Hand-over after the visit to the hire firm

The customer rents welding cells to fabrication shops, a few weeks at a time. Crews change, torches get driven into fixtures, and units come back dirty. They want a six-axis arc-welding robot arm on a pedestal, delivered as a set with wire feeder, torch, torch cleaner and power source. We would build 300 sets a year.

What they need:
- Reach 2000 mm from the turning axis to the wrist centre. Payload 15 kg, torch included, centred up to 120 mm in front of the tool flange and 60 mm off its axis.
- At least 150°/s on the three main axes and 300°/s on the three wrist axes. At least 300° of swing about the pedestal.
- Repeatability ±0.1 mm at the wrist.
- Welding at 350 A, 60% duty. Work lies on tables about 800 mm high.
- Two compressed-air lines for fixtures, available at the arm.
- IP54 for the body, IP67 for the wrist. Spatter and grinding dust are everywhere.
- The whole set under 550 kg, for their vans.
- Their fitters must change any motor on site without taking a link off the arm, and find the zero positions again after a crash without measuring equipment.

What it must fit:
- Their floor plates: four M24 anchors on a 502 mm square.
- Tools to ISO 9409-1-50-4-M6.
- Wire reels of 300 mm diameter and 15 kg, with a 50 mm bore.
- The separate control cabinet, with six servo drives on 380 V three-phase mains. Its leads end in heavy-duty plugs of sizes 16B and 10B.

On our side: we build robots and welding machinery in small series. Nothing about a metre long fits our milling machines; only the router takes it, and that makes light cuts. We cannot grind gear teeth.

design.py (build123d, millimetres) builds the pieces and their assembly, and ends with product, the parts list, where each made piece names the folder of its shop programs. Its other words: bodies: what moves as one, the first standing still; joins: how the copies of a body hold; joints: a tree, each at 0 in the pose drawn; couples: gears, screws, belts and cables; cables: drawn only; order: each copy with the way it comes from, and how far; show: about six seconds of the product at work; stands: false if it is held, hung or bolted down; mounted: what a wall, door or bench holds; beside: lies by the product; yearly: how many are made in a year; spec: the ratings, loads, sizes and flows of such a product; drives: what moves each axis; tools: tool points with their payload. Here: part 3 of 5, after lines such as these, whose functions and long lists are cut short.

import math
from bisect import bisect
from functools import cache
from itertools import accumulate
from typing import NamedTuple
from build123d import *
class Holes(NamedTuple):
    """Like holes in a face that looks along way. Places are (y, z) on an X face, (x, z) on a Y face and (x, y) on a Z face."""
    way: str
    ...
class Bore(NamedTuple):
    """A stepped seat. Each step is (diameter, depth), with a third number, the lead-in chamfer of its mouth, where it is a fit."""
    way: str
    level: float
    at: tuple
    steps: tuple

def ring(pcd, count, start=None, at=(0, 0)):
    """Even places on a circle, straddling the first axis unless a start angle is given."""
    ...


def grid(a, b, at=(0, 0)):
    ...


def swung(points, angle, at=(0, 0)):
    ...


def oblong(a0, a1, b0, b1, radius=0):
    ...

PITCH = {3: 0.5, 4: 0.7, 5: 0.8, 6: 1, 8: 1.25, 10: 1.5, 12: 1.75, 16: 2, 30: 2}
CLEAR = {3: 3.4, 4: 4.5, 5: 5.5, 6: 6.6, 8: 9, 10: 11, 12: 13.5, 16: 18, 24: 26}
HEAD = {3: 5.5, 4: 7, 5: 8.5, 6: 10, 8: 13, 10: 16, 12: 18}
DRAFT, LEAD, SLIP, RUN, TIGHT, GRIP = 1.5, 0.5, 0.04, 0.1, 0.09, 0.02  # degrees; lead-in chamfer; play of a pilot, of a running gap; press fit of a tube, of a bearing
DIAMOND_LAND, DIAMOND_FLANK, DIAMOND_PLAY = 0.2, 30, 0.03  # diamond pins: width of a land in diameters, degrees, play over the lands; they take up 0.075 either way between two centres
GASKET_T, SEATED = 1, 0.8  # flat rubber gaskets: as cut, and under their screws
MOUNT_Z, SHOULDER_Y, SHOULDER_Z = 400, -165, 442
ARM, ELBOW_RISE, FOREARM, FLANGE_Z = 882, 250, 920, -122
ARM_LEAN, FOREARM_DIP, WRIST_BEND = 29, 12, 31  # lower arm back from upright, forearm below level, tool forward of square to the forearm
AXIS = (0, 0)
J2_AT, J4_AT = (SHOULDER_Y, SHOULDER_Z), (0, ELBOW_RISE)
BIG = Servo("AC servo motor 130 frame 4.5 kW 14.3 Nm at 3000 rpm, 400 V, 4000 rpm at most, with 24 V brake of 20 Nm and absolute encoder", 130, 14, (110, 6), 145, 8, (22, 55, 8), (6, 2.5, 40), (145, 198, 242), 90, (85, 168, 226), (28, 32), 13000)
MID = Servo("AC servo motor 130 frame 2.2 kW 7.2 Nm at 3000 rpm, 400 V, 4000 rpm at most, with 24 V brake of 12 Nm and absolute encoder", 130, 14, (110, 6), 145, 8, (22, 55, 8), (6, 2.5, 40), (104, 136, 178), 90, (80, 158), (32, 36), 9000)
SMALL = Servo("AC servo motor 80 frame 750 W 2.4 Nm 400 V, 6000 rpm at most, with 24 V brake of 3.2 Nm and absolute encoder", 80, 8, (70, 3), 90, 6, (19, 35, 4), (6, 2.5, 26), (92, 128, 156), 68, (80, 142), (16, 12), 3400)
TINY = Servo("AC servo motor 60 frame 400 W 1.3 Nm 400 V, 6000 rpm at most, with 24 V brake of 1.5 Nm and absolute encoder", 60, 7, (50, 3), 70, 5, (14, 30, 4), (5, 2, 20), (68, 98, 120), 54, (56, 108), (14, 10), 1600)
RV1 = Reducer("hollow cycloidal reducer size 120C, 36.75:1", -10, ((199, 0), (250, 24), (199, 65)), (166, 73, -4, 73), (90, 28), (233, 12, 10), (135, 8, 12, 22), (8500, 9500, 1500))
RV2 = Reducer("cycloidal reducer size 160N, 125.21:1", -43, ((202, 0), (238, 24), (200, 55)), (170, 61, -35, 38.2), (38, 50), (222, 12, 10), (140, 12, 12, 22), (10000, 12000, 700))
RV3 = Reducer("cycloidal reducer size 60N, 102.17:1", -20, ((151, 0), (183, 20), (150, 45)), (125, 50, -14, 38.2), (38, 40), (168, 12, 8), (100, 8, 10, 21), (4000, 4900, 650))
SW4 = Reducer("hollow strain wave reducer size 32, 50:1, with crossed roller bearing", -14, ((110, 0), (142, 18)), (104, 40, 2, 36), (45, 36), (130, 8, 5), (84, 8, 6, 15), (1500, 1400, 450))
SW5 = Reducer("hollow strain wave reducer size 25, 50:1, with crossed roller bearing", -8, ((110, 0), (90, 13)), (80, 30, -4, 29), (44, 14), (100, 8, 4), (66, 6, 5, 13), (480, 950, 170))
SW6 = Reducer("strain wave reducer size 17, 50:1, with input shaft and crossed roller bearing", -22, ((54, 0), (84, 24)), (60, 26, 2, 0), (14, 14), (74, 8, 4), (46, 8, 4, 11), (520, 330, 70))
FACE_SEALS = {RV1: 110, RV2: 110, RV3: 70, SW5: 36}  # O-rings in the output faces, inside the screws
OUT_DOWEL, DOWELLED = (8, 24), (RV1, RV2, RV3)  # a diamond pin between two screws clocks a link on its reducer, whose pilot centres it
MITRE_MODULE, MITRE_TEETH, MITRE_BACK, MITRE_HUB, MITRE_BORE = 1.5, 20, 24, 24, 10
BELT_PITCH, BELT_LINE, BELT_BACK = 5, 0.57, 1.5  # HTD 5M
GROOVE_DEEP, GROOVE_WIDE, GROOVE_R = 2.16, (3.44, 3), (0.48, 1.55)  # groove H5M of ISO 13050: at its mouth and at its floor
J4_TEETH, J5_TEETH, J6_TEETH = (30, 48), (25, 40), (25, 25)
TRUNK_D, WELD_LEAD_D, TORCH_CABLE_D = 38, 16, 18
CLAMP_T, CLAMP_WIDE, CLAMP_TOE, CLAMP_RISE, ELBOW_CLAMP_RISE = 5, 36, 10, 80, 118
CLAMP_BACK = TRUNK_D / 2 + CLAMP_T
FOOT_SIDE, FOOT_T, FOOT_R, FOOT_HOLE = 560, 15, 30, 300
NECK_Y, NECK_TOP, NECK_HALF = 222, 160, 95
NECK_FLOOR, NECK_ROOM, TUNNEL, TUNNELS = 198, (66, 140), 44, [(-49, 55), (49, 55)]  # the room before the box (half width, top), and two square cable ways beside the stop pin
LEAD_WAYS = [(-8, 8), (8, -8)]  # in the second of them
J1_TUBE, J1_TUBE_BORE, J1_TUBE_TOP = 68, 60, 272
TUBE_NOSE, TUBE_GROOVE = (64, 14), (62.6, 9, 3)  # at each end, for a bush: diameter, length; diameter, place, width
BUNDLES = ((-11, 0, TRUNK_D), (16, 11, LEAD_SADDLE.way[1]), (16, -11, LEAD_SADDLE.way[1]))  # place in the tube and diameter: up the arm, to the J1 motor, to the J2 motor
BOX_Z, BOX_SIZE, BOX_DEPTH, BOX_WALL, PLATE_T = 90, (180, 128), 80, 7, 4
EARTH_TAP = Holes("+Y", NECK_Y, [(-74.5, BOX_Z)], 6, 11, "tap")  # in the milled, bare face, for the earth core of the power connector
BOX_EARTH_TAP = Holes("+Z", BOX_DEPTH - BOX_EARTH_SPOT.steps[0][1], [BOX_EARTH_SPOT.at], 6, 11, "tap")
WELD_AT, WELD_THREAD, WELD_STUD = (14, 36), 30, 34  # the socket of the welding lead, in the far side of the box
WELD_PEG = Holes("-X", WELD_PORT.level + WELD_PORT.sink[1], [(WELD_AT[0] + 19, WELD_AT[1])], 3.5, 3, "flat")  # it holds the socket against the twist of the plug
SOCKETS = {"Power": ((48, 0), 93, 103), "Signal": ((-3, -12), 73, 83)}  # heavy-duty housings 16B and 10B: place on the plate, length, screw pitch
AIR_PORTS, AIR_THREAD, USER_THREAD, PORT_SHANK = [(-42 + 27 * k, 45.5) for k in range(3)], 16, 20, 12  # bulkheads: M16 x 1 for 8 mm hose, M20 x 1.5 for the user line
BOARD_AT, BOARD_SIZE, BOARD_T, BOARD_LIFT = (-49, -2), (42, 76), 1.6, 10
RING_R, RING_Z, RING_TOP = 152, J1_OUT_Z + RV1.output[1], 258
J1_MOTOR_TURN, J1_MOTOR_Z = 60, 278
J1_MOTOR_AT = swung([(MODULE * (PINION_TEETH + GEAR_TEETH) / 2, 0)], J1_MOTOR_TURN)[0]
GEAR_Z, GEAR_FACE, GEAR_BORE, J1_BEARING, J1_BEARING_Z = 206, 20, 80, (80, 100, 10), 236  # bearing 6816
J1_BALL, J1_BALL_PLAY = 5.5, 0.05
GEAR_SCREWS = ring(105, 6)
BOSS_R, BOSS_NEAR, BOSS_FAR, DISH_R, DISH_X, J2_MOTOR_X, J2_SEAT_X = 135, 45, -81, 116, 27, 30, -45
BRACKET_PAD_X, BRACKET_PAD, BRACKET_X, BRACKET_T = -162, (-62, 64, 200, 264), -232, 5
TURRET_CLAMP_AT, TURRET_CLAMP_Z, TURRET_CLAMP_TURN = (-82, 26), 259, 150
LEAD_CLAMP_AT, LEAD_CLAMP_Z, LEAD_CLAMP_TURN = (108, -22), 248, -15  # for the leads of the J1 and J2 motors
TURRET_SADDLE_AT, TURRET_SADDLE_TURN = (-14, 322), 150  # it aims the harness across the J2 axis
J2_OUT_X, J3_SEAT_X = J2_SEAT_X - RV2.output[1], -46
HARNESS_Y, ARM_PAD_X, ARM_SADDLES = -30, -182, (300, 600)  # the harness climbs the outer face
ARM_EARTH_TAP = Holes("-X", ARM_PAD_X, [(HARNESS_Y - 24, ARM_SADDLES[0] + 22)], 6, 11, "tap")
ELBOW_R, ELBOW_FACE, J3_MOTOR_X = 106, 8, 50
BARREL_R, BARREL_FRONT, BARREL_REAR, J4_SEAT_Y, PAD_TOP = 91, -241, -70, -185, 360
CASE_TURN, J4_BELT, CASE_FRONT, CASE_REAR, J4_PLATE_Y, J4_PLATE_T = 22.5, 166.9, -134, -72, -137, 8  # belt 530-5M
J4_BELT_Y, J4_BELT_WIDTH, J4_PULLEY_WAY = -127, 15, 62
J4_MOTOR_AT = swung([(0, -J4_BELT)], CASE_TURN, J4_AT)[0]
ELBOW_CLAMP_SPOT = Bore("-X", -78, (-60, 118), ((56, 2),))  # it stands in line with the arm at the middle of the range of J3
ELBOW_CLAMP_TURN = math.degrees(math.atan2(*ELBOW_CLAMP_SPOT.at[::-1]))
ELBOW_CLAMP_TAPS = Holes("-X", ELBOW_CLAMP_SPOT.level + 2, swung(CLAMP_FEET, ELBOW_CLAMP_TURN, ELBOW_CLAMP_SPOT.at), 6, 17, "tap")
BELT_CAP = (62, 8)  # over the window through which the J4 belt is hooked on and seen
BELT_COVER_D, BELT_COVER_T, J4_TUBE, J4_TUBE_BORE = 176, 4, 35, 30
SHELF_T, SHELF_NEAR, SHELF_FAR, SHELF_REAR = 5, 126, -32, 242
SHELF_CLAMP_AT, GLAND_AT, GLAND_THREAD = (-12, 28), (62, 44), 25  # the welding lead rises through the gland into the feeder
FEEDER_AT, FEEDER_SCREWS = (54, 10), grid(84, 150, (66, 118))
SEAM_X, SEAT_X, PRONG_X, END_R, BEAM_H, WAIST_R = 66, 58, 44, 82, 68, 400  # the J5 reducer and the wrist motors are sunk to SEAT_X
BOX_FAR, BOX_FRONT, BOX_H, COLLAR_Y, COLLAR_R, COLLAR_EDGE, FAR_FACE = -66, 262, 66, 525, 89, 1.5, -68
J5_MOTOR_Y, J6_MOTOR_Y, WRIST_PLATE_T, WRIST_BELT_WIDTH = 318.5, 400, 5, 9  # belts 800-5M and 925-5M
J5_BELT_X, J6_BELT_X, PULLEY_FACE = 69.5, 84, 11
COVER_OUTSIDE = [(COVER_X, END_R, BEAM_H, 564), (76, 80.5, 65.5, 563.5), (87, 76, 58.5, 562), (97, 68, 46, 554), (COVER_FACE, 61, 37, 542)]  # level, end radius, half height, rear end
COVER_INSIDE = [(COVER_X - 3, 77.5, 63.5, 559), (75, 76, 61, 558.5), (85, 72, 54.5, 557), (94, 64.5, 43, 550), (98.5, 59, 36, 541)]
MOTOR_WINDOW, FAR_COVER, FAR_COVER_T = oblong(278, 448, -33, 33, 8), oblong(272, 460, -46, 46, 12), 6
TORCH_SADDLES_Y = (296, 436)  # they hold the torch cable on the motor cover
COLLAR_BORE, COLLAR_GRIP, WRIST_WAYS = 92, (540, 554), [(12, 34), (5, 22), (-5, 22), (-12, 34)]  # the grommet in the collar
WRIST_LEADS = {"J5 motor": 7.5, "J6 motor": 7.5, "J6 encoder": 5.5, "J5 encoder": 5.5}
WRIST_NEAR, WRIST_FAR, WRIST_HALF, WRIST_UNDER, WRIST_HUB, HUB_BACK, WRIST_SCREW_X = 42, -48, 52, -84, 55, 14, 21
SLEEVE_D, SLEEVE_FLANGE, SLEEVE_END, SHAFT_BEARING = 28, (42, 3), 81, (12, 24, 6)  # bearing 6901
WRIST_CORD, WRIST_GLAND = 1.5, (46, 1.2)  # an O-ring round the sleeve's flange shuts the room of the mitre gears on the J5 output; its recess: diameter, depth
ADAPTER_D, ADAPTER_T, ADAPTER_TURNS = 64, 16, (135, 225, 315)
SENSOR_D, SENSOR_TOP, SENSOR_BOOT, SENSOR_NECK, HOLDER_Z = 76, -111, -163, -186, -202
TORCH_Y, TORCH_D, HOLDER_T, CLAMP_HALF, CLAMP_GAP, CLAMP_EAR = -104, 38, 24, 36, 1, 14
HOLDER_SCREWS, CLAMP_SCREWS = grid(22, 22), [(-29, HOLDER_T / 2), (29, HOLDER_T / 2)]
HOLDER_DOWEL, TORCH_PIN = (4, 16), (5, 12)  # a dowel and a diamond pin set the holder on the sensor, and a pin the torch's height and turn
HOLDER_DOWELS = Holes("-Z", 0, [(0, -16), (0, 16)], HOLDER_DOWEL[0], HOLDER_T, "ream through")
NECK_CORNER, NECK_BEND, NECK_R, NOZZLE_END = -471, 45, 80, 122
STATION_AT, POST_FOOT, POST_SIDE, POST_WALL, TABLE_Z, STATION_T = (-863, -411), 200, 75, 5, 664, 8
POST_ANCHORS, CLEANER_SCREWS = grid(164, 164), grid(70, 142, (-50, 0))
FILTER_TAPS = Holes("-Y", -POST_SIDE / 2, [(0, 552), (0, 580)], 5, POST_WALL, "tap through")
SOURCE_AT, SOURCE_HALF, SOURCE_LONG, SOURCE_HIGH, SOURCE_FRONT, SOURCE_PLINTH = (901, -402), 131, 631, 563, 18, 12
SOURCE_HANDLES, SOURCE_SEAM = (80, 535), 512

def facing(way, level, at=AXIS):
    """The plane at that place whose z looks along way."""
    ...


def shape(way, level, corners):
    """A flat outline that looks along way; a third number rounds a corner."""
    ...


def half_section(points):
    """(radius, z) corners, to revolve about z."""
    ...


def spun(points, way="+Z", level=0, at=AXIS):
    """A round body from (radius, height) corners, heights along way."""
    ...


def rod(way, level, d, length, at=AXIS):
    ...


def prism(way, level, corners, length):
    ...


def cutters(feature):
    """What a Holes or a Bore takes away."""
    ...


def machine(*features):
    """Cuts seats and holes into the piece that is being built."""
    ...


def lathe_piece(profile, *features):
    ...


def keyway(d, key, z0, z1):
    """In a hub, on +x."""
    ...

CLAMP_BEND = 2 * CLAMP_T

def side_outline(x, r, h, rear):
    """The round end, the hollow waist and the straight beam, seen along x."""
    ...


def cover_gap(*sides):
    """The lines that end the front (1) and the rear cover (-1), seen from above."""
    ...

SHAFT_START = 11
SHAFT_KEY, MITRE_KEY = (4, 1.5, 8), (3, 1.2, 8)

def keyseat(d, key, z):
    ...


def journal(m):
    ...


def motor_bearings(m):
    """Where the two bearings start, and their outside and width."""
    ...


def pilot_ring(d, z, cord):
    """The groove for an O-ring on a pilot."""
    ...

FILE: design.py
@cache
def motor_housing(m):
    half, notch, (stator, brake, end), (starts, outside, wide) = m.frame / 2, m.pcd / 8 ** 0.5 - HEAD[m.screw] / 2 - 1, m.ends, motor_bearings(m)
    quarters = lambda corner: [p for turn in (0, 90, 180, 270) for p in swung(corner, turn)]
    with BuildPart() as housing:
        extrude(shape("-Z", 0, quarters([(half, half - m.frame / 20), (half - m.frame / 20, half)])), m.flange)
        extrude(shape("-Z", -m.flange, quarters([(half - 1, notch, 1), (notch, notch, 4), (notch, half - 1, 1)])), stator - m.flange)
        extrude(shape("-Z", -stator, quarters([(half - 3, 0.4 * half, 3), (0.4 * half, half - 3, 3)])), brake - stator)
        revolve(half_section([(0, -brake), (m.cap / 2, -brake), (m.cap / 2, -end, 4), (0, -end)]), Axis.Z)
        revolve(half_section([(0, 0), ((m.pilot[0] - SLIP) / 2, 0), ((m.pilot[0] - SLIP) / 2, m.pilot[1] - LEAD), (m.pilot[0] / 2 - LEAD, m.pilot[1]), (0, m.pilot[1])]), Axis.Z)
        add([prism("-Y", 0, oblong(-m.plug[0] / 2, m.plug[0] / 2, -z - m.plug[0] / 2, -z + m.plug[0] / 2, 2), half) for z in m.plugs])
        rooms = [(m.pilot[1], journal(m) + 2 * RUN), (starts[0] + wide, outside), (starts[0], 0.84 * m.frame), (starts[1] + wide, outside), (starts[1], 0.74 * m.frame), (-brake + 3, m.cap - 10), (-end + 4, 0)]
        add([rod("-Z", top, d, top - after) for (top, d), (after, _) in zip(rooms, rooms[1:])], mode=Mode.SUBTRACT)
        machine(Holes("+Z", 0, ring(m.pcd, 4), CLEAR[m.screw], m.flange))
        if m.pilot[1] > 5:
            add(pilot_ring(m.pilot[0], 3, 2), mode=Mode.SUBTRACT)
    return housing.part


@cache
def motor_stator(m):
    return lathe_piece(oblong(0.25 * m.frame, 0.42 * m.frame, -m.ends[0] + m.flange + 2, -m.flange - 4))


def brake_disc(m):
    return -m.ends[0] - 9


@cache
def motor_rotor(m):
    (d, long, shoulder), r, core, at = m.shaft, journal(m) / 2, 0.25 * m.frame - 0.5, brake_disc(m)
    top, low = -m.flange - 6, -m.ends[0] + m.flange + 4
    with BuildPart() as rotor:
        revolve(half_section([(0, long), (d / 2 - LEAD, long), (d / 2 - 0.005, long - LEAD), (d / 2 - 0.005, shoulder), (r, shoulder), (r, top), (core, top), (core, low), (r, low), (r, at + 1.5), (0.3 * m.frame, at + 1.5), (0.3 * m.frame, at - 1.5), (r, at - 1.5), (r, -m.ends[1]), (4, -m.ends[1]), (4, -m.ends[1] - 12), (0, -m.ends[1] - 12)]), Axis.Z)
        extrude(shape("+X", 0, oblong(0.01 - m.key[0] / 2, m.key[0] / 2 - 0.01, long - 2 - m.key[2], long - 2, m.key[0] / 2 - 0.01)), d / 2 + m.key[1])
        if m.frame > 100:
            machine(shaft_end(m))
    return rotor.part


def shaft_end(m):
    return Holes("+Z", m.shaft[1], [AXIS], 6, 18, "tap")


@cache
def motor_brake(m):
    """Coil body, armature and pressure plate round the rotor's friction disc."""
    r, out, at = journal(m) / 2 + 1, 0.37 * m.frame, brake_disc(m)
    return lathe_piece([(r, at + 5), (out, at + 5), (out, -m.ends[1] + 3), (r, -m.ends[1] + 3), (r, at - 1.8), (0.32 * m.frame, at - 1.8), (0.32 * m.frame, at + 1.8), (r, at + 1.8)])


@cache
def motor_encoder(m):
    return lathe_piece(oblong(4 + RUN, m.cap / 2 - 5, -m.ends[1] - 15, -m.ends[1] - 2))


@cache
def motor_bearing(m):
    return lathe_piece(oblong(journal(m) / 2 + 0.02, motor_bearings(m)[1] / 2, 0, motor_bearings(m)[2], 0.5))


@cache
def motor_plug(m):
    d, high = m.plug
    return lathe_piece([(0, 0), (d / 2, 0), (d / 2, 0.6 * high, 1), (0.38 * d, 0.6 * high), (0.38 * d, high, 1), (0, high)])


# ================================================================ bought: timing pulleys, bored and drilled by their maker
def pulley_r(teeth):
    return teeth * BELT_PITCH / math.pi / 2 - BELT_LINE


class Pulley(NamedTuple):
    """Its teeth run from z = 0 to face, between two flanges; its hub lies below, and seats on the shaft's shoulder or on the reducer."""
    teeth: int
    face: float
    hub: tuple  # diameter, length under the teeth
    bore: float
    key: tuple = ()
    holes: tuple = ()
    set_screw: float = 0
    recess: tuple = ()  # diameter, depth, in the hub: it centres the pulley on the reducer's input
    pocket: tuple = ()  # diameter, depth, in the other side

    def outline(self):
        r, (mouth, floor) = pulley_r(self.teeth), GROOVE_WIDE
        side = [(math.sqrt(r * r - mouth * mouth / 4), mouth / 2, GROOVE_R[0]), (r - GROOVE_DEEP, floor / 2, GROOVE_R[1])]
        groove = [(x, -y, radius) for x, y, radius in side] + side[::-1]
        return [corner for k in range(self.teeth) for corner in swung(groove, 360 * k / self.teeth)]

    def set_tap(self):
        return Holes("+Y", self.hub[0] / 2, [(0, -(self.hub[1] + PULLEY_FLANGE) / 2)], self.set_screw, (self.hub[0] - self.bore) / 2 + 1, "tap through")


PULLEY_FLANGE, J4_FACE, J4_COLLAR, J5_COLLAR = 1, 17, (58, 3), (44, 3)
J4_COLLAR_SCREWS, J5_COLLAR_SCREWS = ring(48, 4), ring(38, 4)
J4_DRIVER = Pulley(J4_TEETH[0], J4_FACE, (31, J4_BELT_Y - J4_PLATE_Y + J4_PLATE_T - SMALL.shaft[2]), SMALL.shaft[0], SMALL.key, set_screw=4)
J4_DRIVEN = Pulley(J4_TEETH[1], J4_FACE, (66, 16), 36, holes=(Holes("+Z", J4_FACE + PULLEY_FLANGE, J4_COLLAR_SCREWS, CLEAR[4], 31, sink=(8, 18)),), recess=J4_COLLAR)
J5_DRIVER, J6_DRIVER = (Pulley(teeth[0], PULLEY_FACE, (26, x - SEAT_X - TINY.shaft[2]), TINY.shaft[0], TINY.key, set_screw=4) for teeth, x in ((J5_TEETH, J5_BELT_X), (J6_TEETH, J6_BELT_X)))
J5_DRIVEN = Pulley(J5_TEETH[1], PULLEY_FACE, (50, PULLEY_FLANGE), 29, holes=(Holes("+Z", PULLEY_FACE + PULLEY_FLANGE, J5_COLLAR_SCREWS, CLEAR[3], 10, sink=(6, 4)),), recess=J5_COLLAR)
J6_DRIVEN = Pulley(J6_TEETH[1], PULLEY_FACE, (15, J6_BELT_X - SLEEVE_END), SHAFT_BEARING[0], SHAFT_KEY, pocket=(18, 5.5))
DRIVERS = J4_DRIVER, J5_DRIVER, J6_DRIVER


def pulley(p):
    top, flange = p.face + PULLEY_FLANGE, 2 * round(pulley_r(p.teeth) + 3)
    with BuildPart() as wheel:
        extrude(shape("+Z", 0, p.outline()), p.face)
        add([rod("-Z", 0, flange, PULLEY_FLANGE), rod("+Z", p.face, flange, PULLEY_FLANGE), rod("-Z", 0, *p.hub)])
        machine(Bore("-Z", -p.hub[1], AXIS, ((*p.recess, LEAD), (p.bore, p.hub[1] + top)) if p.recess else ((p.bore, p.hub[1] + top, LEAD),)))
        machine(*p.holes, *[p.set_tap()] * bool(p.set_screw))
        if p.pocket:
            add(rod("-Z", top, *p.pocket), mode=Mode.SUBTRACT)
        if p.key:
            add(keyway(p.bore, p.key, -p.hub[1], top), mode=Mode.SUBTRACT)
    return wheel.part


# ================================================================ bought: reducers
def reducer_flange(g):
    """The step of the case that its screws go through: start, end."""
    k = max(range(len(g.steps)), key=lambda k: g.steps[k][0])
    return (g.steps[k - 1][1] if k else g.start), g.steps[k][1]


def pilot_z(g):
    return 5 if g is SW5 else -5


def pilot_d(g):
    return g.steps[g is SW5][0]


def output_taps(g):
    return Holes("+Z", g.output[1], ring(*g.out_ring[:2]), g.out_ring[2], g.out_ring[3], "tap through")


def make_wrist_o_ring():
    with BuildPart() as seal:
        Torus((SLEEVE_FLANGE[0] + WRIST_CORD) / 2, WRIST_CORD / 2)
    return seal.part


def reducer_case(g):
    (d, _, back, _), (start, end), points, z = g.output, reducer_flange(g), [], g.start
    for step, top in g.steps:
        points, z = points + [((step - SLIP) / 2, z, 0.5 * (z == g.start)), ((step - SLIP) / 2, top, 0.5 * (top == g.steps[-1][1]))], top
    inside = [(d / 2 + RUN, z), (d / 2 + RUN, back + 6 + RUN), (d / 2 + 2.5 + RUN, back + 6 + RUN), (d / 2 + 2.5 + RUN, back - RUN), (g.shaft[0] / 2 + RUN, back - RUN), (g.shaft[0] / 2 + RUN, g.start)]
    with BuildPart() as case:
        revolve(half_section(points + inside), Axis.Z)
        add(pilot_ring(pilot_d(g), pilot_z(g), 2), mode=Mode.SUBTRACT)
        machine(Holes("+Z", end, ring(*g.case_ring[:2]), CLEAR[g.case_ring[2]], end - start, sink=(7.6, 4.5) * (g is SW6)))
    return case.part


def reducer_output(g):
    (d, end, back, bore), r = g.output, g.shaft[0] / 2 + RUN
    mouth = [(r, end)] if bore > 2 * r - RUN else [(bore / 2, end), (bore / 2, g.shaft[1] + RUN), (r, g.shaft[1] + RUN)]
    with BuildPart() as output:
        revolve(half_section([(r + 3, back), (d / 2 + 2.5, back), (d / 2 + 2.5, back + 6), ((d - SLIP) / 2, back + 6), ((d - SLIP) / 2, end, 0.5), *mouth, (r, back + 5 + RUN), (r + 3, back + 5 + RUN)]), Axis.Z)
        if g is SW6:
            add(rod("+Z", end, 24 - SLIP, 2.5))
        if g in FACE_SEALS:
            revolve(half_section(oblong(FACE_SEALS[g] / 2 - 1.35, FACE_SEALS[g] / 2 + 1.35, end - 1.6, end + 1)), Axis.Z, mode=Mode.SUBTRACT)
        if g in DOWELLED:
            machine(Holes("+Z", end, ring(g.out_ring[0], 1, 0), OUT_DOWEL[0], OUT_DOWEL[1] / 2))
        machine(output_taps(g))
    return output.part


def face_ring(g):
    with BuildPart() as seal:
        with Locations((0, 0, g.output[1] - 0.6)):
            Torus(FACE_SEALS[g] / 2, 1)
    return seal.part


def reducer_input(g, bore, tail, *features):
    """tail: the corners of the part that stands out toward the motor."""
    r, back = g.shaft[0] / 2, g.output[2]
    return lathe_piece([*tail, (r, back), (r + 3, back), (r + 3, back + 5), (r, back + 5), (r, g.shaft[1]), (bore / 2, g.shaft[1])], *features)


SLEEVE_TAPS = Holes("-Z", RING_Z - GEAR_Z, GEAR_SCREWS, 6, 12, "tap through")
J4_COLLAR_TAPS = Holes("-Z", J4_SEAT_Y - J4_BELT_Y + J4_DRIVEN.hub[1] - J4_COLLAR[1], J4_COLLAR_SCREWS, 4, 9, "tap through")
J5_COLLAR_TAPS = Holes("-Z", SEAT_X - J5_BELT_X + J5_DRIVEN.hub[1] - J5_COLLAR[1], J5_COLLAR_SCREWS, 3, 8, "tap through")
INPUT_SCREW = 30  # from the head of the end screw to the motor shaft


def make_j1_reducer_input():
    top, flange = RING_Z - J1_BEARING_Z - J1_BEARING[2], SLEEVE_TAPS.level
    return reducer_input(RV1, 72, [(36, top), (GEAR_BORE / 2, top, 0.5), (GEAR_BORE / 2, flange), (60, flange), (60, flange + 12), (45, flange + 12)], SLEEVE_TAPS)


def input_gear(g, m, reach):
    """Keyed on the motor's shaft and held by an end screw; reach: from the case's seat to the motor's flange."""
    start, end = m.shaft[2] - reach, m.shaft[1] - reach
    with BuildPart() as gear:
        add(reducer_input(g, 11, [(5.5, end + INPUT_SCREW), (3.3, end + INPUT_SCREW), (3.3, end + 1), (m.shaft[0] / 2, end + 1), (m.shaft[0] / 2, start), (g.shaft[0] / 2, start)]))
        add(keyway(m.shaft[0], m.key, start, end + 1), mode=Mode.SUBTRACT)
    return gear.part


def make_j4_reducer_input():
    z, pilot = J4_COLLAR_TAPS.level, (J4_COLLAR[0] - GRIP) / 2
    return reducer_input(SW4, 36, [(18, z), (pilot, z, LEAD), (pilot, z + 12), (22.5, z + 12)], J4_COLLAR_TAPS)


def make_j5_reducer_input():
    z, pilot = J5_COLLAR_TAPS.level, (J5_COLLAR[0] - GRIP) / 2
    return reducer_input(SW5, 29, [(14.5, z), (pilot, z, LEAD), (pilot, z + 4), (SW5.shaft[0] / 2, z + 4)], J5_COLLAR_TAPS)


def make_j6_reducer_input():
    end, shoulder, r = WRIST_UNDER + SHAFT_START, WRIST_UNDER + MITRE_BACK, (MITRE_BORE - SLIP) / 2
    with BuildPart() as shaft:
        add(reducer_input(SW6, 0, [(0, end), (r, end, 0.5), (r, shoulder), (7, shoulder)]))
        extrude(shape("+X", 0, oblong(-1.49, 1.49, shoulder - 9.5, shoulder - 1.5, 1.49)), MITRE_BORE / 2 + MITRE_KEY[1])
    return shaft.part


# ================================================================ bought: machine elements
MITRE_TAP = Holes("+Y", MITRE_HUB / 2, [(0, MITRE_BACK - 3)], 3, (MITRE_HUB - MITRE_BORE) / 2 + 1, "tap through")


@cache
def make_mitre_gear():
    """Straight teeth toward the apex at the origin, one on +x."""
    cone, lean = MITRE_MODULE * MITRE_TEETH / 2 * 2 ** 0.5, 0.5 ** 0.5
    inner, base = 1 - 6 / cone, cone * math.cos(math.radians(20))
    involute = lambda r: math.tan(a := math.acos(min(base / r, 1))) - a
    half = lambda r: (math.pi * MITRE_MODULE / 2 - 0.25) / 2 / cone + involute(cone) - involute(r)
    corner = lambda r, side: Vector(r * math.cos(half(r)) * lean, side * r * math.sin(half(r)), (2 * cone - r * math.cos(half(r))) * lean)
    flank = [cone + k * MITRE_MODULE for k in (-1.5, -0.6, 0, 0.5, 1)]
    heel = [corner(r, 1) for r in flank] + [corner(r, -1) for r in flank[::-1]]
    tooth = Solid.make_loft([Wire.make_polygon(heel), Wire.make_polygon([p * inner for p in heel])], ruled=True)
    root = cone - 1.25 * MITRE_MODULE
    r, z = root * lean, (2 * cone - root) * lean
    with BuildPart() as gear:
        revolve(half_section([(MITRE_BORE / 2, (z - 0.6) * inner), ((r - 0.6) * inner, (z - 0.6) * inner), (r + 0.2, z + 0.24), (MITRE_HUB / 2, z + 2.2), (MITRE_HUB / 2, MITRE_BACK), (MITRE_BORE / 2, MITRE_BACK)]), Axis.Z)
        with PolarLocations(0, MITRE_TEETH):
            add(tooth)
        add(keyway(MITRE_BORE, MITRE_KEY, 0, MITRE_BACK), mode=Mode.SUBTRACT)
        machine(MITRE_TAP)
    return gear.part


def belt(teeth, span, width):
    """Round the driven pulley at the origin and the motor's at x = span; its teeth are not drawn."""
    small, large = map(pulley_r, teeth)
    turn = math.acos((large - small) / span)

    def loop(more):
        at = lambda x, r, t: (x + (r + more) * math.cos(t), (r + more) * math.sin(t), 0)
        return Wire([Edge.make_three_point_arc(at(0, large, turn), at(0, large, math.pi), at(0, large, -turn)), Edge.make_line(at(0, large, -turn), at(span, small, -turn)), Edge.make_three_point_arc(at(span, small, -turn), at(span, small, 0), at(span, small, turn)), Edge.make_line(at(span, small, turn), at(0, large, turn))])

    with BuildPart() as band:
        extrude(Face(loop(BELT_BACK), [loop(0)]), width, dir=(0, 0, 1))
    return band.part


def bearing_ring(size, outer):
    bore, outside, wide = size
    wall = 0.16 * (outside - bore)
    race = bore / 2 + wall
    return lathe_piece([(race + 0.05, 0.3), (outside / 2 - wall, 0.3), (outside / 2 - wall, 0), (outside / 2, 0), (outside / 2, wide), (outside / 2 - wall, wide), (outside / 2 - wall, wide - 0.3), (race + 0.05, wide - 0.3)] if outer else oblong(bore / 2, race, 0, wide))


def gear_bearing_ring(outer):
    """The row of balls goes with the outer ring, and holds it in the inner ring's track."""
    bore, outside, wide = J1_BEARING
    with BuildPart() as part:
        add(bearing_ring(J1_BEARING, outer))
        with Locations((0, 0, wide / 2)):
            Torus((bore + outside) / 4, J1_BALL / 2 + (0 if outer else J1_BALL_PLAY), mode=Mode.ADD if outer else Mode.SUBTRACT)
    return part.part


def lip_seal(size):
    """Its back is on z = 0, and its lip looks along z, toward the grease."""
    bore, outside, wide = size
    r, out, wall = bore / 2, outside / 2, wide / 6
    return lathe_piece([(out + wall / 14, 0), (out + wall / 14, wide - wall / 2), (out - wall / 4, wide), (out - wall, wide), (out - wall, wall), (r + 1.5 * wall, wall), (r + wall, 3.5 * wall), (r - wall / 4, 3 * wall), (r + 0.75 * wall, 0)])


def make_belt_cap():
    r, wide = BELT_CAP[0] / 2, BELT_CAP[1]
    return lathe_piece([(0, wide), (r + 0.15, wide), (r + 0.15, 1), (r - 0.5, 0), (r - 2, 0), (r - 2, wide - 2), (0, wide - 2)])


def make_v_ring():
    """It is stretched on the J4 tube, and its lip runs on the belt cover."""
    r = J4_TUBE / 2 - 0.5
    return lathe_piece([(r, 6), (r, 1.5), (r + 3.5, -0.3), (r + 4.2, 0.6), (r + 1.6, 2.2), (r + 4.2, 2.6), (r + 3.6, 6)])


@cache
def cap_screw(d, long):
    """ISO 4762."""
    with BuildPart() as screw:
        revolve(half_section([(0, -long), (0.4 * d, -long), (d / 2, 0.1 * d - long), (d / 2, 0), (HEAD[d] / 2, 0), (HEAD[d] / 2, 0.9 * d), (0.45 * HEAD[d], d), (0, d)]), Axis.Z)
        with BuildSketch(Plane.XY.offset(d)):
            RegularPolygon({3: 2.5, 4: 3, 5: 4, 6: 5, 8: 6, 10: 8, 12: 10}[d] / 2, 6, major_radius=False)
        extrude(amount=-0.55 * d, mode=Mode.SUBTRACT)
    return screw.part


@cache
def hexagon(flats, high, d, long, bore=0):
    """A hexagon on a round shank: bolts, spacers and fittings."""
    with BuildPart() as bolt:
        with BuildSketch():
            RegularPolygon(flats / 2, 6, major_radius=False)
        extrude(amount=high)
        revolve(half_section([(0, 0), (flats, 0), (flats / 2, high), (0, high)] if high < flats else oblong(0, flats, 0, high)), Axis.Z, mode=Mode.INTERSECT)
        add(rod("-Z", 0, d, long))
        if bore:
            add(rod("-Z", high, bore, 0.7 * high), mode=Mode.SUBTRACT)
    return bolt.part


@cache
def washer(bore, outside, t):
    return lathe_piece(oblong(bore / 2, outside / 2, 0, t))


@cache
def pin(d, long):
    return lathe_piece([(0, 0), (d / 2 - 0.4, 0), (d / 2, 0.4), (d / 2, long - 0.4), (d / 2 - 0.4, long), (0, long)])


@cache
def diamond_pin(d, shank, head):
    """Its round shank is pressed in under z = 0, with x toward the pilot or dowel that centres the joint; the head bears only on two lands, across that line."""
    fit, r, land = (d + GRIP / 2) / 2, (d - DIAMOND_PLAY) / 2, DIAMOND_LAND * d / 2
    heel, slope = math.sqrt(r * r - land * land), math.tan(math.radians(DIAMOND_FLANK))
    waist = land + heel * slope
    with BuildPart() as locator:
        revolve(half_section([(0, 0), (r, 0), (r, head - 2 * LEAD), (r - LEAD, head), (0, head)]), Axis.Z)
        extrude(shape("+Z", 0, [(waist, 0), (0, waist / slope), (-waist, 0), (0, -waist / slope)]), head, mode=Mode.INTERSECT)
        revolve(half_section([(0, -shank), (fit - LEAD, -shank), (fit, LEAD - shank), (fit, 0), (0, 0)]), Axis.Z)
    return locator.part


def halved(dowel):
    """Diameter, shank and head of a diamond pin that lies half in each piece."""
    return dowel[0], dowel[1] / 2, dowel[1] / 2


def set_screw(d, long=6):
    with BuildPart() as screw:
        revolve(half_section([(0, 0), (d / 2, 0), (d / 2, PITCH[d] - long), (d / 2 - PITCH[d], -long), (0, -long)]), Axis.Z)
        with BuildSketch():
            RegularPolygon(d / 4, 6, major_radius=False)
        extrude(amount=-0.625 * d, mode=Mode.SUBTRACT)
    return screw.part


def shaft_key(d, key, z):
    with BuildPart() as bar:
        extrude(shape(*keyseat(d, key, z)), key[0])
    return bar.part


def blanking_plug(d, deep, head):
    """Two barbed ribs seal it in its hole."""
    ribs = [corner for z in (-0.6 * deep, -0.2 * deep) for corner in ((d / 2 + 0.4, z), (d / 2 - 0.4, z))]
    return lathe_piece([(0, -deep), (d / 2 - 0.5, -deep), *ribs, (d / 2 - 0.4, 0), (head / 2, 0), (head / 2, 1.5, 1), (0, 1.5)])


def make_cover_sealant():
    """The bead between the two side covers."""
    with BuildPart() as bead:
        add(Solid.make_loft([side_outline(*row) for row in COVER_OUTSIDE]))
        add(Solid.make_loft([side_outline(*row) for row in COVER_INSIDE]), mode=Mode.SUBTRACT)
        extrude(shape("+Z", -90, cover_gap(1, -1)), 180, mode=Mode.INTERSECT)
    return bead.part


@cache
def bulkhead(thread, flats, high, bore):
    """With a socket for the line at each end."""
    with BuildPart() as fitting:
        add(hexagon(flats, high, thread, PORT_SHANK, bore))
        add([rod("+Z", -PORT_SHANK, bore, 8), rod("+Z", -PORT_SHANK, 6, PORT_SHANK + high)], mode=Mode.SUBTRACT)
    return fitting.part


def make_floor_anchor():
    """A round-headed M24 bolt; what is in the floor is left out."""
    with BuildPart() as anchor:
        revolve(half_section([(0, -FOOT_T), (12, -FOOT_T), (12, 0), (19, 0), (19, 14, 2), (0, 14)]), Axis.Z)
        with BuildSketch(Plane.XY.offset(14)):
            RegularPolygon(8.5, 6, major_radius=False)
        extrude(amount=-10, mode=Mode.SUBTRACT)
    return anchor.part


@cache
def lock_nut(flats, d, high):
    with BuildPart() as nut:
        with BuildSketch():
            RegularPolygon(flats / 2, 6, major_radius=False)
            Circle(d / 2, mode=Mode.SUBTRACT)
        extrude(amount=high)
    return nut.part


def make_eye_bolt():
    """DIN 580 M12."""
    with BuildPart() as eye:
        revolve(half_section([(0, -20.5), (6, -20.5), (6, 0), (15, 0), (15, 4), (7, 12), (0, 12)]), Axis.Z)
        with Locations(Pos(0, 0, 31) * Rot(0, 90, 0)):
            Torus(22.5, 5)
    return eye.part


def socket(name):
    """A bulkhead housing with its insert and its latched hood."""
    _, long, pitch = SOCKETS[name]
    tall = 106 if name == "Power" else 88
    with BuildPart() as housing:
        extrude(shape("+Z", 0, oblong(-21.5, 21.5, -pitch / 2 - 5, pitch / 2 + 5, 4)), 4)
        extrude(shape("-Z", 0, oblong(-17, 17, 4 - long / 2, long / 2 - 4, 3)), 20)
        extrude(shape("+Z", 4, oblong(-21, 21, -long / 2, long / 2, 5)), 24)
        extrude(shape("+X", -21.5, [(-long / 2, 28), (long / 2, 28), (long / 2, 60, 10), (long / 2 - 26, tall, 6), (8 - long / 2, tall, 6)]), 43)
        add([rod("+X", -25, 8, 50, (y, 34)) for y in (-22, 22)])
        machine(Holes("+Z", 4, grid(32, pitch), CLEAR[4], 4))
    return housing.part


def make_weld_socket():
    """An insulated body, with the lug of the lead on a stud at its inner end."""
    with BuildPart() as inlet:
        revolve(half_section([(0, -WELD_STUD - 6), (8, -WELD_STUD - 6), (8, -20), (WELD_THREAD / 2, -20), (WELD_THREAD / 2, 0), (21.5, 0), (21.5, 5), (17, 16, 2), (6.5, 16), (6.5, -14), (0, -14)]), Axis.Z)
        add(rod("-Z", 0, WELD_PEG.d - 0.3, WELD_PEG.depth - 0.5, (WELD_PEG.at[0][0] - WELD_AT[0], 0)))
    return inlet.part


def make_weld_gland():
    """It grips the welding lead under the feeder."""
    with BuildPart() as gland:
        add(hexagon(30, 6, GLAND_THREAD, PORT_SHANK))
        revolve(half_section([(0, 6), (14, 6), (14, 24, 5), (0, 24)]), Axis.Z)
        add(rod("+Z", -PORT_SHANK, WELD_LEAD_D, PORT_SHANK + 24), mode=Mode.SUBTRACT)
    return gland.part


@cache
def saddle(s):
    (wide, long, high), half, top = s.size, s.way[0] / 2, s.way[1]
    with BuildPart() as block:
        extrude(shape("+X", -long / 2, [(-wide / 2, 0), (-half, 0), (-half, top, top / 2), (half, top, top / 2), (half, 0), (wide / 2, 0), (wide / 2, high, 3), (-wide / 2, high, 3)]), long)
        machine(Holes("+Z", high, s.screws(), CLEAR[s.screw], high))
    return block.part


@cache
def make_tube_bush():
    """A bell mouth on each end of the J1 tube, over which the harness slides. Twelve barbed fingers snap into the tube's groove, and the flare of the upper one keeps spatter off the seal."""
    (d, long), (root, start, wide), r = TUBE_NOSE, TUBE_GROOVE, J1_TUBE_BORE / 2
    fit, barb, back, out = d / 2 + RUN, root / 2 + RUN, d / 2 + RUN + 1.5, 35.5
    with BuildPart() as bush:
        revolve(half_section([(r, 0), (fit, 0), (fit, -start - RUN), (barb, -start - RUN), (barb, -start - 1), (fit, 0.3 - start - wide), (fit, -long), (out, -long), (out, 1 - long), (back, 2 - long), (back, 0), (out, 0), (out, 6, 1), (r, 6, 4.5)]), Axis.Z)
        with BuildSketch():
            with PolarLocations(back, 12):
                Rectangle(8, 1.5)
        extrude(amount=-long, mode=Mode.SUBTRACT)
    return bush.part


def tunnel_grommet(ways, d):
    """It shuts the connector box off from the open underside of the base, and grips the harness 540 mm before the turret's clamps."""
    half = TUNNEL / 2 + 0.8
    with BuildPart() as grommet:
        extrude(shape("+Z", 0, oblong(-half, half, -half, half, 11)), 14)
        machine(Holes("+Z", 14, ways, d, 14))
    return grommet.part


def make_trunk_grommet():
    return tunnel_grommet([AXIS], TRUNK_D)


def make_neck_grommet():
    return tunnel_grommet(LEAD_WAYS, BUNDLES[1][2])


def make_collar_grommet():
    """It shuts the motor room of the forearm, and keeps the twist of J4 from the plugs."""
    (front, rear), r = COLLAR_GRIP, COLLAR_BORE / 2
    with BuildPart() as grommet:
        add(spun([(0, front), (r - 1, front), (r + 1.2, front + 3), (r + 1.2, rear), (0, rear)], "+Y"))
        machine(*(Holes("+Y", rear, [at], d, rear - front) for at, d in zip(WRIST_WAYS, WRIST_LEADS.values())))
    return grommet.part


def make_spool_spindle():
    return lathe_piece([(0, 0), (55, 0), (55, 8), (25, 10), (25, 113), (30, 113), (30, 122, 3), (0, 122)], SPINDLE_TAP)


def make_conduit_fitting():
    """All plastic: the wire is live back to the reel."""
    with BuildPart() as fitting:
        add(hexagon(22, 8, 16, 10))
        add(rod("-Z", 8, 11.5, 18), mode=Mode.SUBTRACT)
    return fitting.part


SPINDLE_TAP = Holes("-Z", 0, [AXIS], 12, 28, "tap through")

# ================================================================ bought: collision sensor and torch, in the wrist's frame
SENSOR_SCREW_R, ADAPTER_Z, SENSOR_SOCKET_Z = 34.5, FLANGE_Z - ADAPTER_T, SENSOR_BOOT + 14
SENSOR_TAPS = Holes("-Z", HOLDER_Z, HOLDER_SCREWS, 5, 14, "tap through")
NOZZLE = Pos(0, TORCH_Y, NECK_CORNER) * Rot(180 + NECK_BEND, 0, 0)
TORCH_TOP, GUARD_END, TORCH_NUT, TORCH_BOOT, PLUG_LONG = -25, -152, -256, -307, 40
TORCH_SCREW = Holes("+X", TORCH_D / 2, [(0, TORCH_NUT + 9)], 9, 4, "flat")

def make_sensor_body():
    with BuildPart() as sensor:
        revolve(half_section([(0, ADAPTER_Z), (ADAPTER_D / 2, ADAPTER_Z), (ADAPTER_D / 2, SENSOR_TOP), (SENSOR_D / 2, SENSOR_TOP, 1), (SENSOR_D / 2, SENSOR_BOOT, 3), (0, SENSOR_BOOT)]), Axis.Z)
        add(rod("-Y", 2 - SENSOR_D / 2, 10, 10, (0, SENSOR_SOCKET_Z)))  # socket of its lead
        hole = cutters(Holes("+X", SENSOR_D / 2, [(0, ADAPTER_Z + ADAPTER_T / 2)], CLEAR[4], 8, sink=(8, SENSOR_D / 2 - SENSOR_SCREW_R)))[0]
        add([Rot(0, 0, turn) * hole for turn in ADAPTER_TURNS], mode=Mode.SUBTRACT)
        add(Rot(0, 0, -28) * rod("+X", SENSOR_D / 2 - 2, 9, 3, (0, SENSOR_BOOT + 20)), mode=Mode.SUBTRACT)  # window of its lamp
    return sensor.part


def make_sensor_boot():
    return lathe_piece([(0, SENSOR_BOOT), (34, SENSOR_BOOT), (35.5, SENSOR_NECK + 8, 4), (33, SENSOR_NECK, 3), (21, SENSOR_NECK - 2), (21, HOLDER_Z + 7), (24, HOLDER_Z + 5), (24, HOLDER_Z), (0, HOLDER_Z)], SENSOR_TAPS, Holes("-Z", HOLDER_Z, HOLDER_DOWELS.at, HOLDER_DOWEL[0] + SLIP, HOLDER_DOWEL[1] / 2 + 1))


def make_torch_body():
    return lathe_piece([(3, GUARD_END), (20, GUARD_END), (22, GUARD_END - 3), (22, GUARD_END - 22), (TORCH_D / 2, GUARD_END - 24), (TORCH_D / 2, TORCH_NUT), (3, TORCH_NUT)], Holes("+Y", TORCH_D / 2, [(0, HOLDER_Z - HOLDER_T / 2)], TORCH_PIN[0], 5), TORCH_SCREW)


def make_torch_screw():
    """The head of the screw that keys the neck."""
    with BuildPart() as head:
        revolve(half_section([(0, -TORCH_SCREW.depth), (TORCH_SCREW.d / 2, -TORCH_SCREW.depth), (TORCH_SCREW.d / 2, 0, 0.5), (0, 0)]), Axis.Z)
        with BuildSketch():
            RegularPolygon(2, 6, major_radius=False)
        extrude(amount=-2.5, mode=Mode.SUBTRACT)
    return head.part


def make_torch_collar():
    """It centres the cable in the end of the guard."""
    bore = TORCH_CABLE_D / 2
    return lathe_piece([(bore, TORCH_TOP - 22), (16.3, TORCH_TOP - 22), (16.3, TORCH_TOP), (18.5, TORCH_TOP), (17.5, TORCH_TOP + 2), (bore, TORCH_TOP + 2)])


def make_torch_plug():
    """The central plug of the torch cable, screwed into the socket on the feeder's front."""
    return lathe_piece([(3, -16), (FEEDER_THREAD.d / 2, -16), (FEEDER_THREAD.d / 2, 0), (20, 0), (20, 14, 2), (13, 18), (11, PLUG_LONG), (3, PLUG_LONG)])


def make_torch_nut():
    return lathe_piece([(3, TORCH_NUT), (24, TORCH_NUT, 3), (24, TORCH_NUT - 21, 4), (13, TORCH_NUT - 23), (10.5, TORCH_BOOT), (3, TORCH_BOOT)])


def make_torch_guard():
    """The spring that keeps the cable from kinking; its last turns are wound close."""
    wire, r, low = 2.4, 17.5, GUARD_END + 1.2
    with BuildPart() as guard:
        for pitch, turns in ((10, 11), (2.8, 5)):
            coil = Edge.make_helix(pitch, pitch * turns, r, (0, 0, low))
            sweep(Face(Wire.make_circle(wire / 2, Plane(coil @ 0, z_dir=coil % 0))), coil, is_frenet=True)
            low += pitch * turns
    return guard.part


def make_torch_neck():
    tangent = NECK_R * math.tan(math.radians(NECK_BEND / 2))
    start, into, out = Vector(0, TORCH_Y, TORCH_BOOT), Vector(0, TORCH_Y, NECK_CORNER + tangent), (NOZZLE * Pos(0, 0, tangent)).position
    with BuildPart() as neck:
        path = Wire([Edge.make_line(start, into), Edge.make_tangent_arc(into, (0, 0, -1), out), Edge.make_line(out, (NOZZLE * Pos(0, 0, 40)).position)])
        sweep(Face(Wire.make_circle(8, Plane(start)), [Wire.make_circle(3, Plane(start))]), path)
    return neck.part


def make_torch_insulator():
    return lathe_piece([(3, 40), (11, 40), (12.5, 44), (12.5, 56), (3, 56)])


def make_torch_nozzle():
    return lathe_piece([(9.5, 56), (11.5, 56), (11.5, 100), (10, NOZZLE_END), (8, NOZZLE_END), (9.5, 100)])


def make_contact_tip():
    """With its gas diffuser."""
    with BuildPart() as tip:
        revolve(half_section([(3, 56), (6.5, 56), (6.5, 90), (4, 92), (4, NOZZLE_END - 8), (2, NOZZLE_END - 2), (0.7, NOZZLE_END - 2), (0.7, 88), (3, 86)]), Axis.Z)
        add(rod("+X", -8, 2.5, 16, (0, 76)), mode=Mode.SUBTRACT)
    return tip.part


# ================================================================ bought: wire feeder, from the middle of its front on the shelf
FEEDER_BASE_T = 4
FEEDER_TAPS = Holes("-Z", FEEDER_BASE_T, swung(FEEDER_SCREWS, 0, (-FEEDER_AT[0], -FEEDER_AT[1])), 8, 16, "tap through")
FEEDER_WELL, FEEDER_TERMINAL_Z = (GLAND_AT[0] - FEEDER_AT[0], GLAND_AT[1] - FEEDER_AT[1]), 80  # the welding lead goes up here, to its terminal behind the door
FEEDER_LOW, FEEDER_PANEL, FEEDER_SOCKET, FEEDER_BUTTONS, FEEDER_INLET = 29, [(-78, 72, 4), (82, 72, 4), (82, 203, 4), (-44, 212, 8), (-82, 160, 30)], (-56, 114), ((16, 192), (58, 178)), (14, 176)
FEEDER_DEEP, FEEDER_SIDE = 222, 92
FEEDER_THREAD = Holes("-Y", -23, [FEEDER_SOCKET], 30, 18, "tap through")


@cache
def feeder_skin():
    with BuildPart() as skin:
        extrude(shape("+Y", 0, [(-74, FEEDER_LOW, 14), (FEEDER_SIDE, FEEDER_LOW, 16), (FEEDER_SIDE, 228, 22), (-64, 242, 26), (-104, 150, 120), (-96, 70, 60)]), FEEDER_DEEP)
        extrude(shape("+X", -110, [(0, FEEDER_LOW - 1, 16), (FEEDER_DEEP - 34, FEEDER_LOW - 1, 20), (FEEDER_DEEP, 44, 12), (FEEDER_DEEP - 6, 226, 14), (120, 246, 200), (0, 228, 16)]), 220, mode=Mode.INTERSECT)
    return skin.part


def feeder_door():
    return prism("+Y", 8, [(-120, 60), (-84, 60), (-84, 150), (-50, 214), (22, 214), (22, 260), (-120, 260)], FEEDER_DEEP - 20)


def make_feeder_door():
    """It covers the rolls, and has its catch on top."""
    with BuildPart() as door:
        add(feeder_skin())
        add(feeder_door(), mode=Mode.INTERSECT)
        extrude(shape("+Z", 226, oblong(-30, 14, 128, 186, 8)), 22)
    return door.part


def make_feeder_case():
    with BuildPart() as case:
        add(feeder_skin())
        add(feeder_door(), mode=Mode.SUBTRACT)
        extrude(shape("+X", FEEDER_SIDE - 1, oblong(36, 204, 70, 202, 10)), 6, taper=30)
        extrude(shape("+X", FEEDER_SIDE + 4, oblong(62, 166, 150, 192, 6)), 4, taper=30)
        add(spun([(0, 0), (38, 0), (30, 8, 8), (26, 34, 5), (0, 35)], "+X", FEEDER_SIDE + 4, (98, 120)))  # over the feed motor
        add([rod("+X", FEEDER_SIDE + 3, 7, 4, at) for at in grid(140, 108, (120, 136))], mode=Mode.SUBTRACT)
        add(rod("+Y", FEEDER_DEEP - 10, 20, 24, FEEDER_INLET))
        extrude(shape("+Y", -1, FEEDER_PANEL), 3, mode=Mode.SUBTRACT)
        add(rod("+Z", 0, WELD_LEAD_D + 8, FEEDER_TERMINAL_Z + 20, FEEDER_WELL), mode=Mode.SUBTRACT)
    return case.part


def make_feeder_terminal():
    return lathe_piece([(0, 0), (WELD_LEAD_D / 2 + 4, 0), (WELD_LEAD_D / 2 + 4, 20), (0, 20)])


def make_feeder_panel():
    with BuildPart() as panel:
        extrude(shape("-Y", 2, FEEDER_PANEL), 3)
        add(spun([(0, 0), (34, 0), (31, 12), (22, 12), (22, 22), (15, 22), (15, 4), (0, 4)], "-Y", -1, FEEDER_SOCKET))
        add(spun([(0, 0), (15, 0), (13, 9, 3), (0, 9)], "-Y", -1, FEEDER_BUTTONS[1]))
        extrude(shape("+Y", -1, [(12, 72), (15, 72), (15, 153), (-58, 159), (-58, 156), (12, 150)]), 1, mode=Mode.SUBTRACT)  # seam round the socket's plate
    return panel.part


def make_feeder_button():
    return lathe_piece([(0, 0), (12, 0), (11, 10, 4), (0, 10)])


def make_feeder_foot():
    with BuildPart() as foot:
        extrude(shape("+Z", FEEDER_BASE_T, oblong(-40, 66, 4, 204, 4)), FEEDER_LOW - FEEDER_BASE_T)
        add([rod("-Y", 4, 11, 4, (x, 17)) for x in (-30, 56)])
        machine(FEEDER_TAPS, Holes("+Z", FEEDER_LOW, [FEEDER_WELL], 40, FEEDER_LOW))
    return foot.part


def make_feeder_base():
    """The plastic plate under the foot."""
    with BuildPart() as plate:
        extrude(shape("+Z", 0, oblong(-46, 68, -8, 208, 6)), FEEDER_BASE_T)
        machine(Holes("+Z", FEEDER_BASE_T, FEEDER_TAPS.at, CLEAR[8], FEEDER_BASE_T), Holes("+Z", FEEDER_BASE_T, [FEEDER_WELL], 40, FEEDER_BASE_T))
    return plate.part


# ================================================================ bought: torch cleaner, from the middle of the post on the table
CLEANER_HEADS = [(-74, 178), (-14, 88), (12, 94), (-76, 32), (-40, 32), (22, 32), (36, 216), (30, 236)]


def make_cleaner_body():
    with BuildPart() as cleaner:
        extrude(shape("+Z", 0, oblong(-100, 30, -80, 80, 5)), 8)
        extrude(shape("+Z", 8, oblong(-93, 0, -62, 62, 3)), 300)
        extrude(shape("+Z", 8, oblong(0, 50, -62, 62, 3)), 240)
        extrude(shape("+Z", 248, oblong(0, 68, 6, 78, 3)), 56)  # V-block and clamp cylinder
        add([rod("+Z", 248, 22, 60, (66, y)) for y in (14, 48, 78)])
        add(rod("+Z", 20, 40, 228, (64, 20)))  # reamer motor
        add(rod("+X", 50, 18, 8, (-34, 62)))
        add([rod("-Y", -62, 7, 3, at) for at in CLEANER_HEADS])
        add([prism("+Y", -62, corners, 1) for corners in (oblong(-1, 1, 8, 248), oblong(-93, 0, 297, 299))], mode=Mode.SUBTRACT)  # seams of the valve box and its lid
        machine(Holes("+Z", 8, CLEANER_SCREWS, CLEAR[8], 8))
    return cleaner.part


def make_cleaner_guard():
    with BuildPart() as guard:
        extrude(shape("+Z", 120, [(50, -62), (50, -64), (95, -64, 42), (95, 70), (93, 70), (93, -62, 40)]), 128)
        extrude(shape("+X", 93, [(68, 26), (116, 70), (116, 278), (92, 278), (92, 254), (68, 248)]), 2)
        extrude(shape("+Y", 68, oblong(70, 95, 26, 122)), 2)  # return of its lower end
        extrude(shape("-Y", -62, oblong(-60, 50, 108, 182, 3)), 4)
        machine(Holes("-Y", -66, [(-38, 164), (-14, 171)], 6, 4))
    return guard.part


def make_cleaner_cutter():
    with BuildPart() as cutter:
        extrude(shape("+Z", 248, oblong(6, 50, -56, 4, 2)), 50)
        add([rod("-Y", -56, 8, 4, at) for at in grid(26, 26, (28, 276))])  # screws of its blade
    return cutter.part


def make_cleaner_gauge_pin():
    return lathe_piece([(0, 0), (5, 0), (5, 8), (2.5, 10), (2.5, 34), (0, 38)])


def make_air_filter():
    at = (-43, -POST_SIDE / 2 - 24)
    with BuildPart() as unit:
        extrude(shape("-Y", -POST_SIDE / 2, oblong(-60, 12, 542, 590, 3)), 3)
        extrude(shape("+Z", 538, oblong(at[0] - 21, at[0] + 21, at[1] - 21, at[1] + 21.5, 6)), 46)
        add(spun([(0, 482), (16, 482, 8), (16, 538), (14, 538), (14, 596, 3), (0, 596)], "+Z", 0, at))
        add(rod("-X", at[0] - 20, 14, 34, (at[1], 544)))
        add(prism("+X", at[0] + 21, oblong(at[1] - 14, at[1] + 14, 544, 576, 3), 5))  # gauge
        machine(FILTER_TAPS._replace(level=FILTER_TAPS.level - 3, d=CLEAR[5], depth=3, kind="through"))
    return unit.part


# ================================================================ bought: power source, from the middle of its front on the floor
CONSOLE = Pos(0, -12, 400) * Rot(-6, 0, 0) * Rot(90, 0, 0)
CONSOLE_PANEL, DISPLAYS, KNOB_AT, FILTER_Z = oblong(-114, 110, 8, 142, 4), ((-37, 128), (19, 128)), (82, 114), 122


def make_source_case():
    with BuildPart() as case:
        extrude(shape("+Y", SOURCE_FRONT, [(-SOURCE_HALF, SOURCE_PLINTH), (SOURCE_HALF, SOURCE_PLINTH), (SOURCE_HALF, SOURCE_HIGH, 10), (-SOURCE_HALF, SOURCE_HIGH, 10)]), SOURCE_LONG - SOURCE_FRONT)
        rows = [215 + 19 * k for k in range(12)] + [42 + 19 * k for k in range(6)]
        add([prism("+Y", y, [(side * (SOURCE_HALF - 1), z), (side * (SOURCE_HALF + 3), z), (side * (SOURCE_HALF - 1), z + 14)], 48) for side in (1, -1) for y in (84, 144, 204) for z in rows])  # louvres
        add([prism("+X", x, oblong(236, 510, 519, 533, 6), 3) for x in (SOURCE_HALF - 1.5, -SOURCE_HALF - 1.5)], mode=Mode.SUBTRACT)
        add([prism("+X", x, oblong(SOURCE_FRONT, SOURCE_LONG, SOURCE_SEAM - 1, SOURCE_SEAM + 1), 3) for x in (SOURCE_HALF - 1.5, -SOURCE_HALF - 1.5)], mode=Mode.SUBTRACT)  # seam of the lid
    return case.part


def make_source_front():
    with BuildPart() as front:
        extrude(shape("+X", -SOURCE_HALF, [(0, 0), (SOURCE_LONG - 8, 0), (SOURCE_LONG - 8, SOURCE_PLINTH), (SOURCE_FRONT, SOURCE_PLINTH), (SOURCE_FRONT, SOURCE_HIGH + 2), (5.3, SOURCE_HIGH + 2, 8), (-12, 400), (0, 390), (0, 178), (6, 174), (6, 166), (0, 160)]), 2 * SOURCE_HALF)
        extrude(shape("+Y", -20, oblong(-SOURCE_HALF, SOURCE_HALF, -20, SOURCE_HIGH + 2, 12)), SOURCE_LONG + 20, mode=Mode.INTERSECT)
        rows = [266 + 13 * k for k in range(10)] + [16 + 13 * k for k in range(5)]
        add([prism("+Y", 0, oblong(x0, x1, z, z + 7), 9) for x0, x1 in ((-120, -70), (-62, 54), (62, 120)) for z in rows], mode=Mode.SUBTRACT)
        add([rod("-Y", 0, d, high, at) for d, high, at in ((34, 10, (-62, 228)), (12, 5, (52, 244)), (12, 5, (52, 213)), (14, 5, (86, 245)))])
        add(prism("-Y", -10, swung(oblong(-4, 4, -22, 22, 3), 35, (-62, 228)), 10))  # main switch
        add(prism("+Z", FILTER_Z, oblong(-22, 18, -40, 0.5, 8), 18))
    return front.part


def make_source_panel():
    with BuildPart() as panel:
        extrude(shape("+Z", 0, CONSOLE_PANEL), 1.5)
        add([prism("+Z", 1.5, oblong(x - 8, x + 8, y - 7, y + 7, 2), 1) for x, y in ((-14, 38), (14, 38), (-80, 30), (-80, 56), (-80, 82), (62, 34), (92, 34), (62, 66), (92, 66))])
    return panel.part


def make_source_display():
    with BuildPart() as display:
        extrude(shape("+Z", 0, oblong(-25, 25, -11, 11, 1)), 1)
    return display.part


def make_source_knob():
    return lathe_piece([(0, 0), (19, 0), (19, 4), (16, 6), (15, 20, 2), (0, 20)])


def make_source_handle():
    with BuildPart() as handle:
        extrude(shape("+Y", -13, [(-104, 0), (-72, 0), (-60, 36, 14), (60, 36, 14), (72, 0), (104, 0), (68, 52, 22), (-68, 52, 22)]), 26)
        fillet([e for e in handle.edges() if abs(e.center().Y) > 12 and e.center().Z > 1], 5)
    return handle.part


def make_source_filter():
    return lathe_piece([(0, 0), (18, 0), (17, -46, 14), (0, -46)])


def make_source_screw():
    return lathe_piece([(0, 0), (6, 0), (5, 3.5, 2), (0, 3.5)])


# ================================================================ where everything stands
def on(frame, way, level, at=AXIS, turn=0):
    return frame * facing(way, level, at).location * Rot(0, 0, turn)


def each(frame, way, level, places):
    return [on(frame, way, level, at) for at in places]


FLOOR = Location()
BASE = Pos(0, 0, MOUNT_Z)
LOWER = BASE * Pos(0, SHOULDER_Y, SHOULDER_Z) * Rot(-ARM_LEAN, 0, 0)
ELBOW = LOWER * Pos(0, 0, ARM) * Rot(ARM_LEAN + FOREARM_DIP, 0, 0)
FORE = ELBOW * Pos(0, -FOREARM, ELBOW_RISE)
WRIST = FORE * Rot(-WRIST_BEND, 0, 0)
TORCH, HOLDER = WRIST * Pos(0, TORCH_Y, 0), WRIST * Pos(0, 0, HOLDER_Z - HOLDER_T)
BOX = on(BASE, "+Y", NECK_Y + SEATED, (0, BOX_Z))
PLATE = BOX * Pos(0, 0, BOX_DEPTH + SEATED)
BOARD = PLATE * Pos(*BOARD_AT, -BOARD_LIFT) * Rot(180, 0, 0)
SHELF = ELBOW * Pos(0, 0, PAD_TOP)
FEEDER = SHELF * Pos(*FEEDER_AT, SHELF_T)
STATION, SOURCE = Pos(*STATION_AT, 0), Pos(*SOURCE_AT, 0)
POST, CLEANER = STATION * Pos(0, 0, STATION_T), STATION * Pos(0, 0, TABLE_Z + STATION_T)
J4_MOTOR_Y, J4_MOTOR_TURN, WRIST_MOTOR_TURN = J4_PLATE_Y - J4_PLATE_T, 180 - CASE_TURN, 90
TURRET_CLAMP, LEAD_CLAMP = on(BASE, "+Z", TURRET_CLAMP_Z, TURRET_CLAMP_AT, TURRET_CLAMP_TURN), on(BASE, "+Z", LEAD_CLAMP_Z, LEAD_CLAMP_AT, LEAD_CLAMP_TURN)
ELBOW_CLAMP, SHELF_CLAMP = on(ELBOW, *ELBOW_CLAMP_TAPS[:2], ELBOW_CLAMP_SPOT.at, -ELBOW_CLAMP_TURN), on(SHELF, "-Z", 0, SHELF_CLAMP_AT)
BLADE = Pos(0, CLAMP_BACK, CLAMP_BEND) * Rot(90, 0, 0)
ON_BLADE, ON_LONG_BLADE = (BLADE * Pos(0, rise - CLAMP_BEND, CLAMP_T) for rise in (CLAMP_RISE, ELBOW_CLAMP_RISE))
SADDLES = [on(BASE, "+X", BRACKET_X, TURRET_SADDLE_AT, TURRET_SADDLE_TURN), *(on(LOWER, "-X", ARM_PAD_X, (HARNESS_Y, z), -90) for z in ARM_SADDLES), TURRET_CLAMP * ON_BLADE, ELBOW_CLAMP * ON_LONG_BLADE, SHELF_CLAMP * ON_BLADE]
FAR_COVER_X = FAR_FACE - SEATED - FAR_COVER_T
TORCH_SADDLES = [on(FORE, "-X", FAR_COVER_X, (y, 0), 180) for y in TORCH_SADDLES_Y]
WELD_SOCKET, WELD_GLAND = on(BOX, *WELD_PEG[:2], WELD_AT), on(SHELF, "-Z", 0, GLAND_AT)
EARTHS = [on(frame, *tap[:2], tap.at[0]) for frame, tap in ((BASE, EARTH_TAP), (BOX, BOX_EARTH_TAP), (LOWER, ARM_EARTH_TAP))]  # each on bare metal: toothed washer, lug, screw
BRACKET_OUT = BRACKET_X - BRACKET_T

MOTORS = {
    BIG: [on(BASE, "-Z", J1_MOTOR_Z, J1_MOTOR_AT, 180 - J1_MOTOR_TURN), on(BASE, "-X", J2_MOTOR_X, J2_AT, 180)],
    MID: [on(ELBOW, "-X", J3_MOTOR_X, turn=180)],
    SMALL: [on(ELBOW, "+Y", J4_MOTOR_Y, J4_MOTOR_AT, J4_MOTOR_TURN)],
    TINY: [on(FORE, "+X", SEAT_X, (y, 0), WRIST_MOTOR_TURN) for y in (J5_MOTOR_Y, J6_MOTOR_Y)],
}
CASES = {RV1: on(BASE, "-Z", RING_Z), RV2: on(BASE, "-X", J2_SEAT_X, J2_AT), RV3: on(ELBOW, "-X", J3_SEAT_X), SW4: on(ELBOW, "-Y", J4_SEAT_Y, J4_AT), SW5: on(FORE, "-X", SEAT_X), SW6: on(WRIST, "-Z", WRIST_UNDER)}
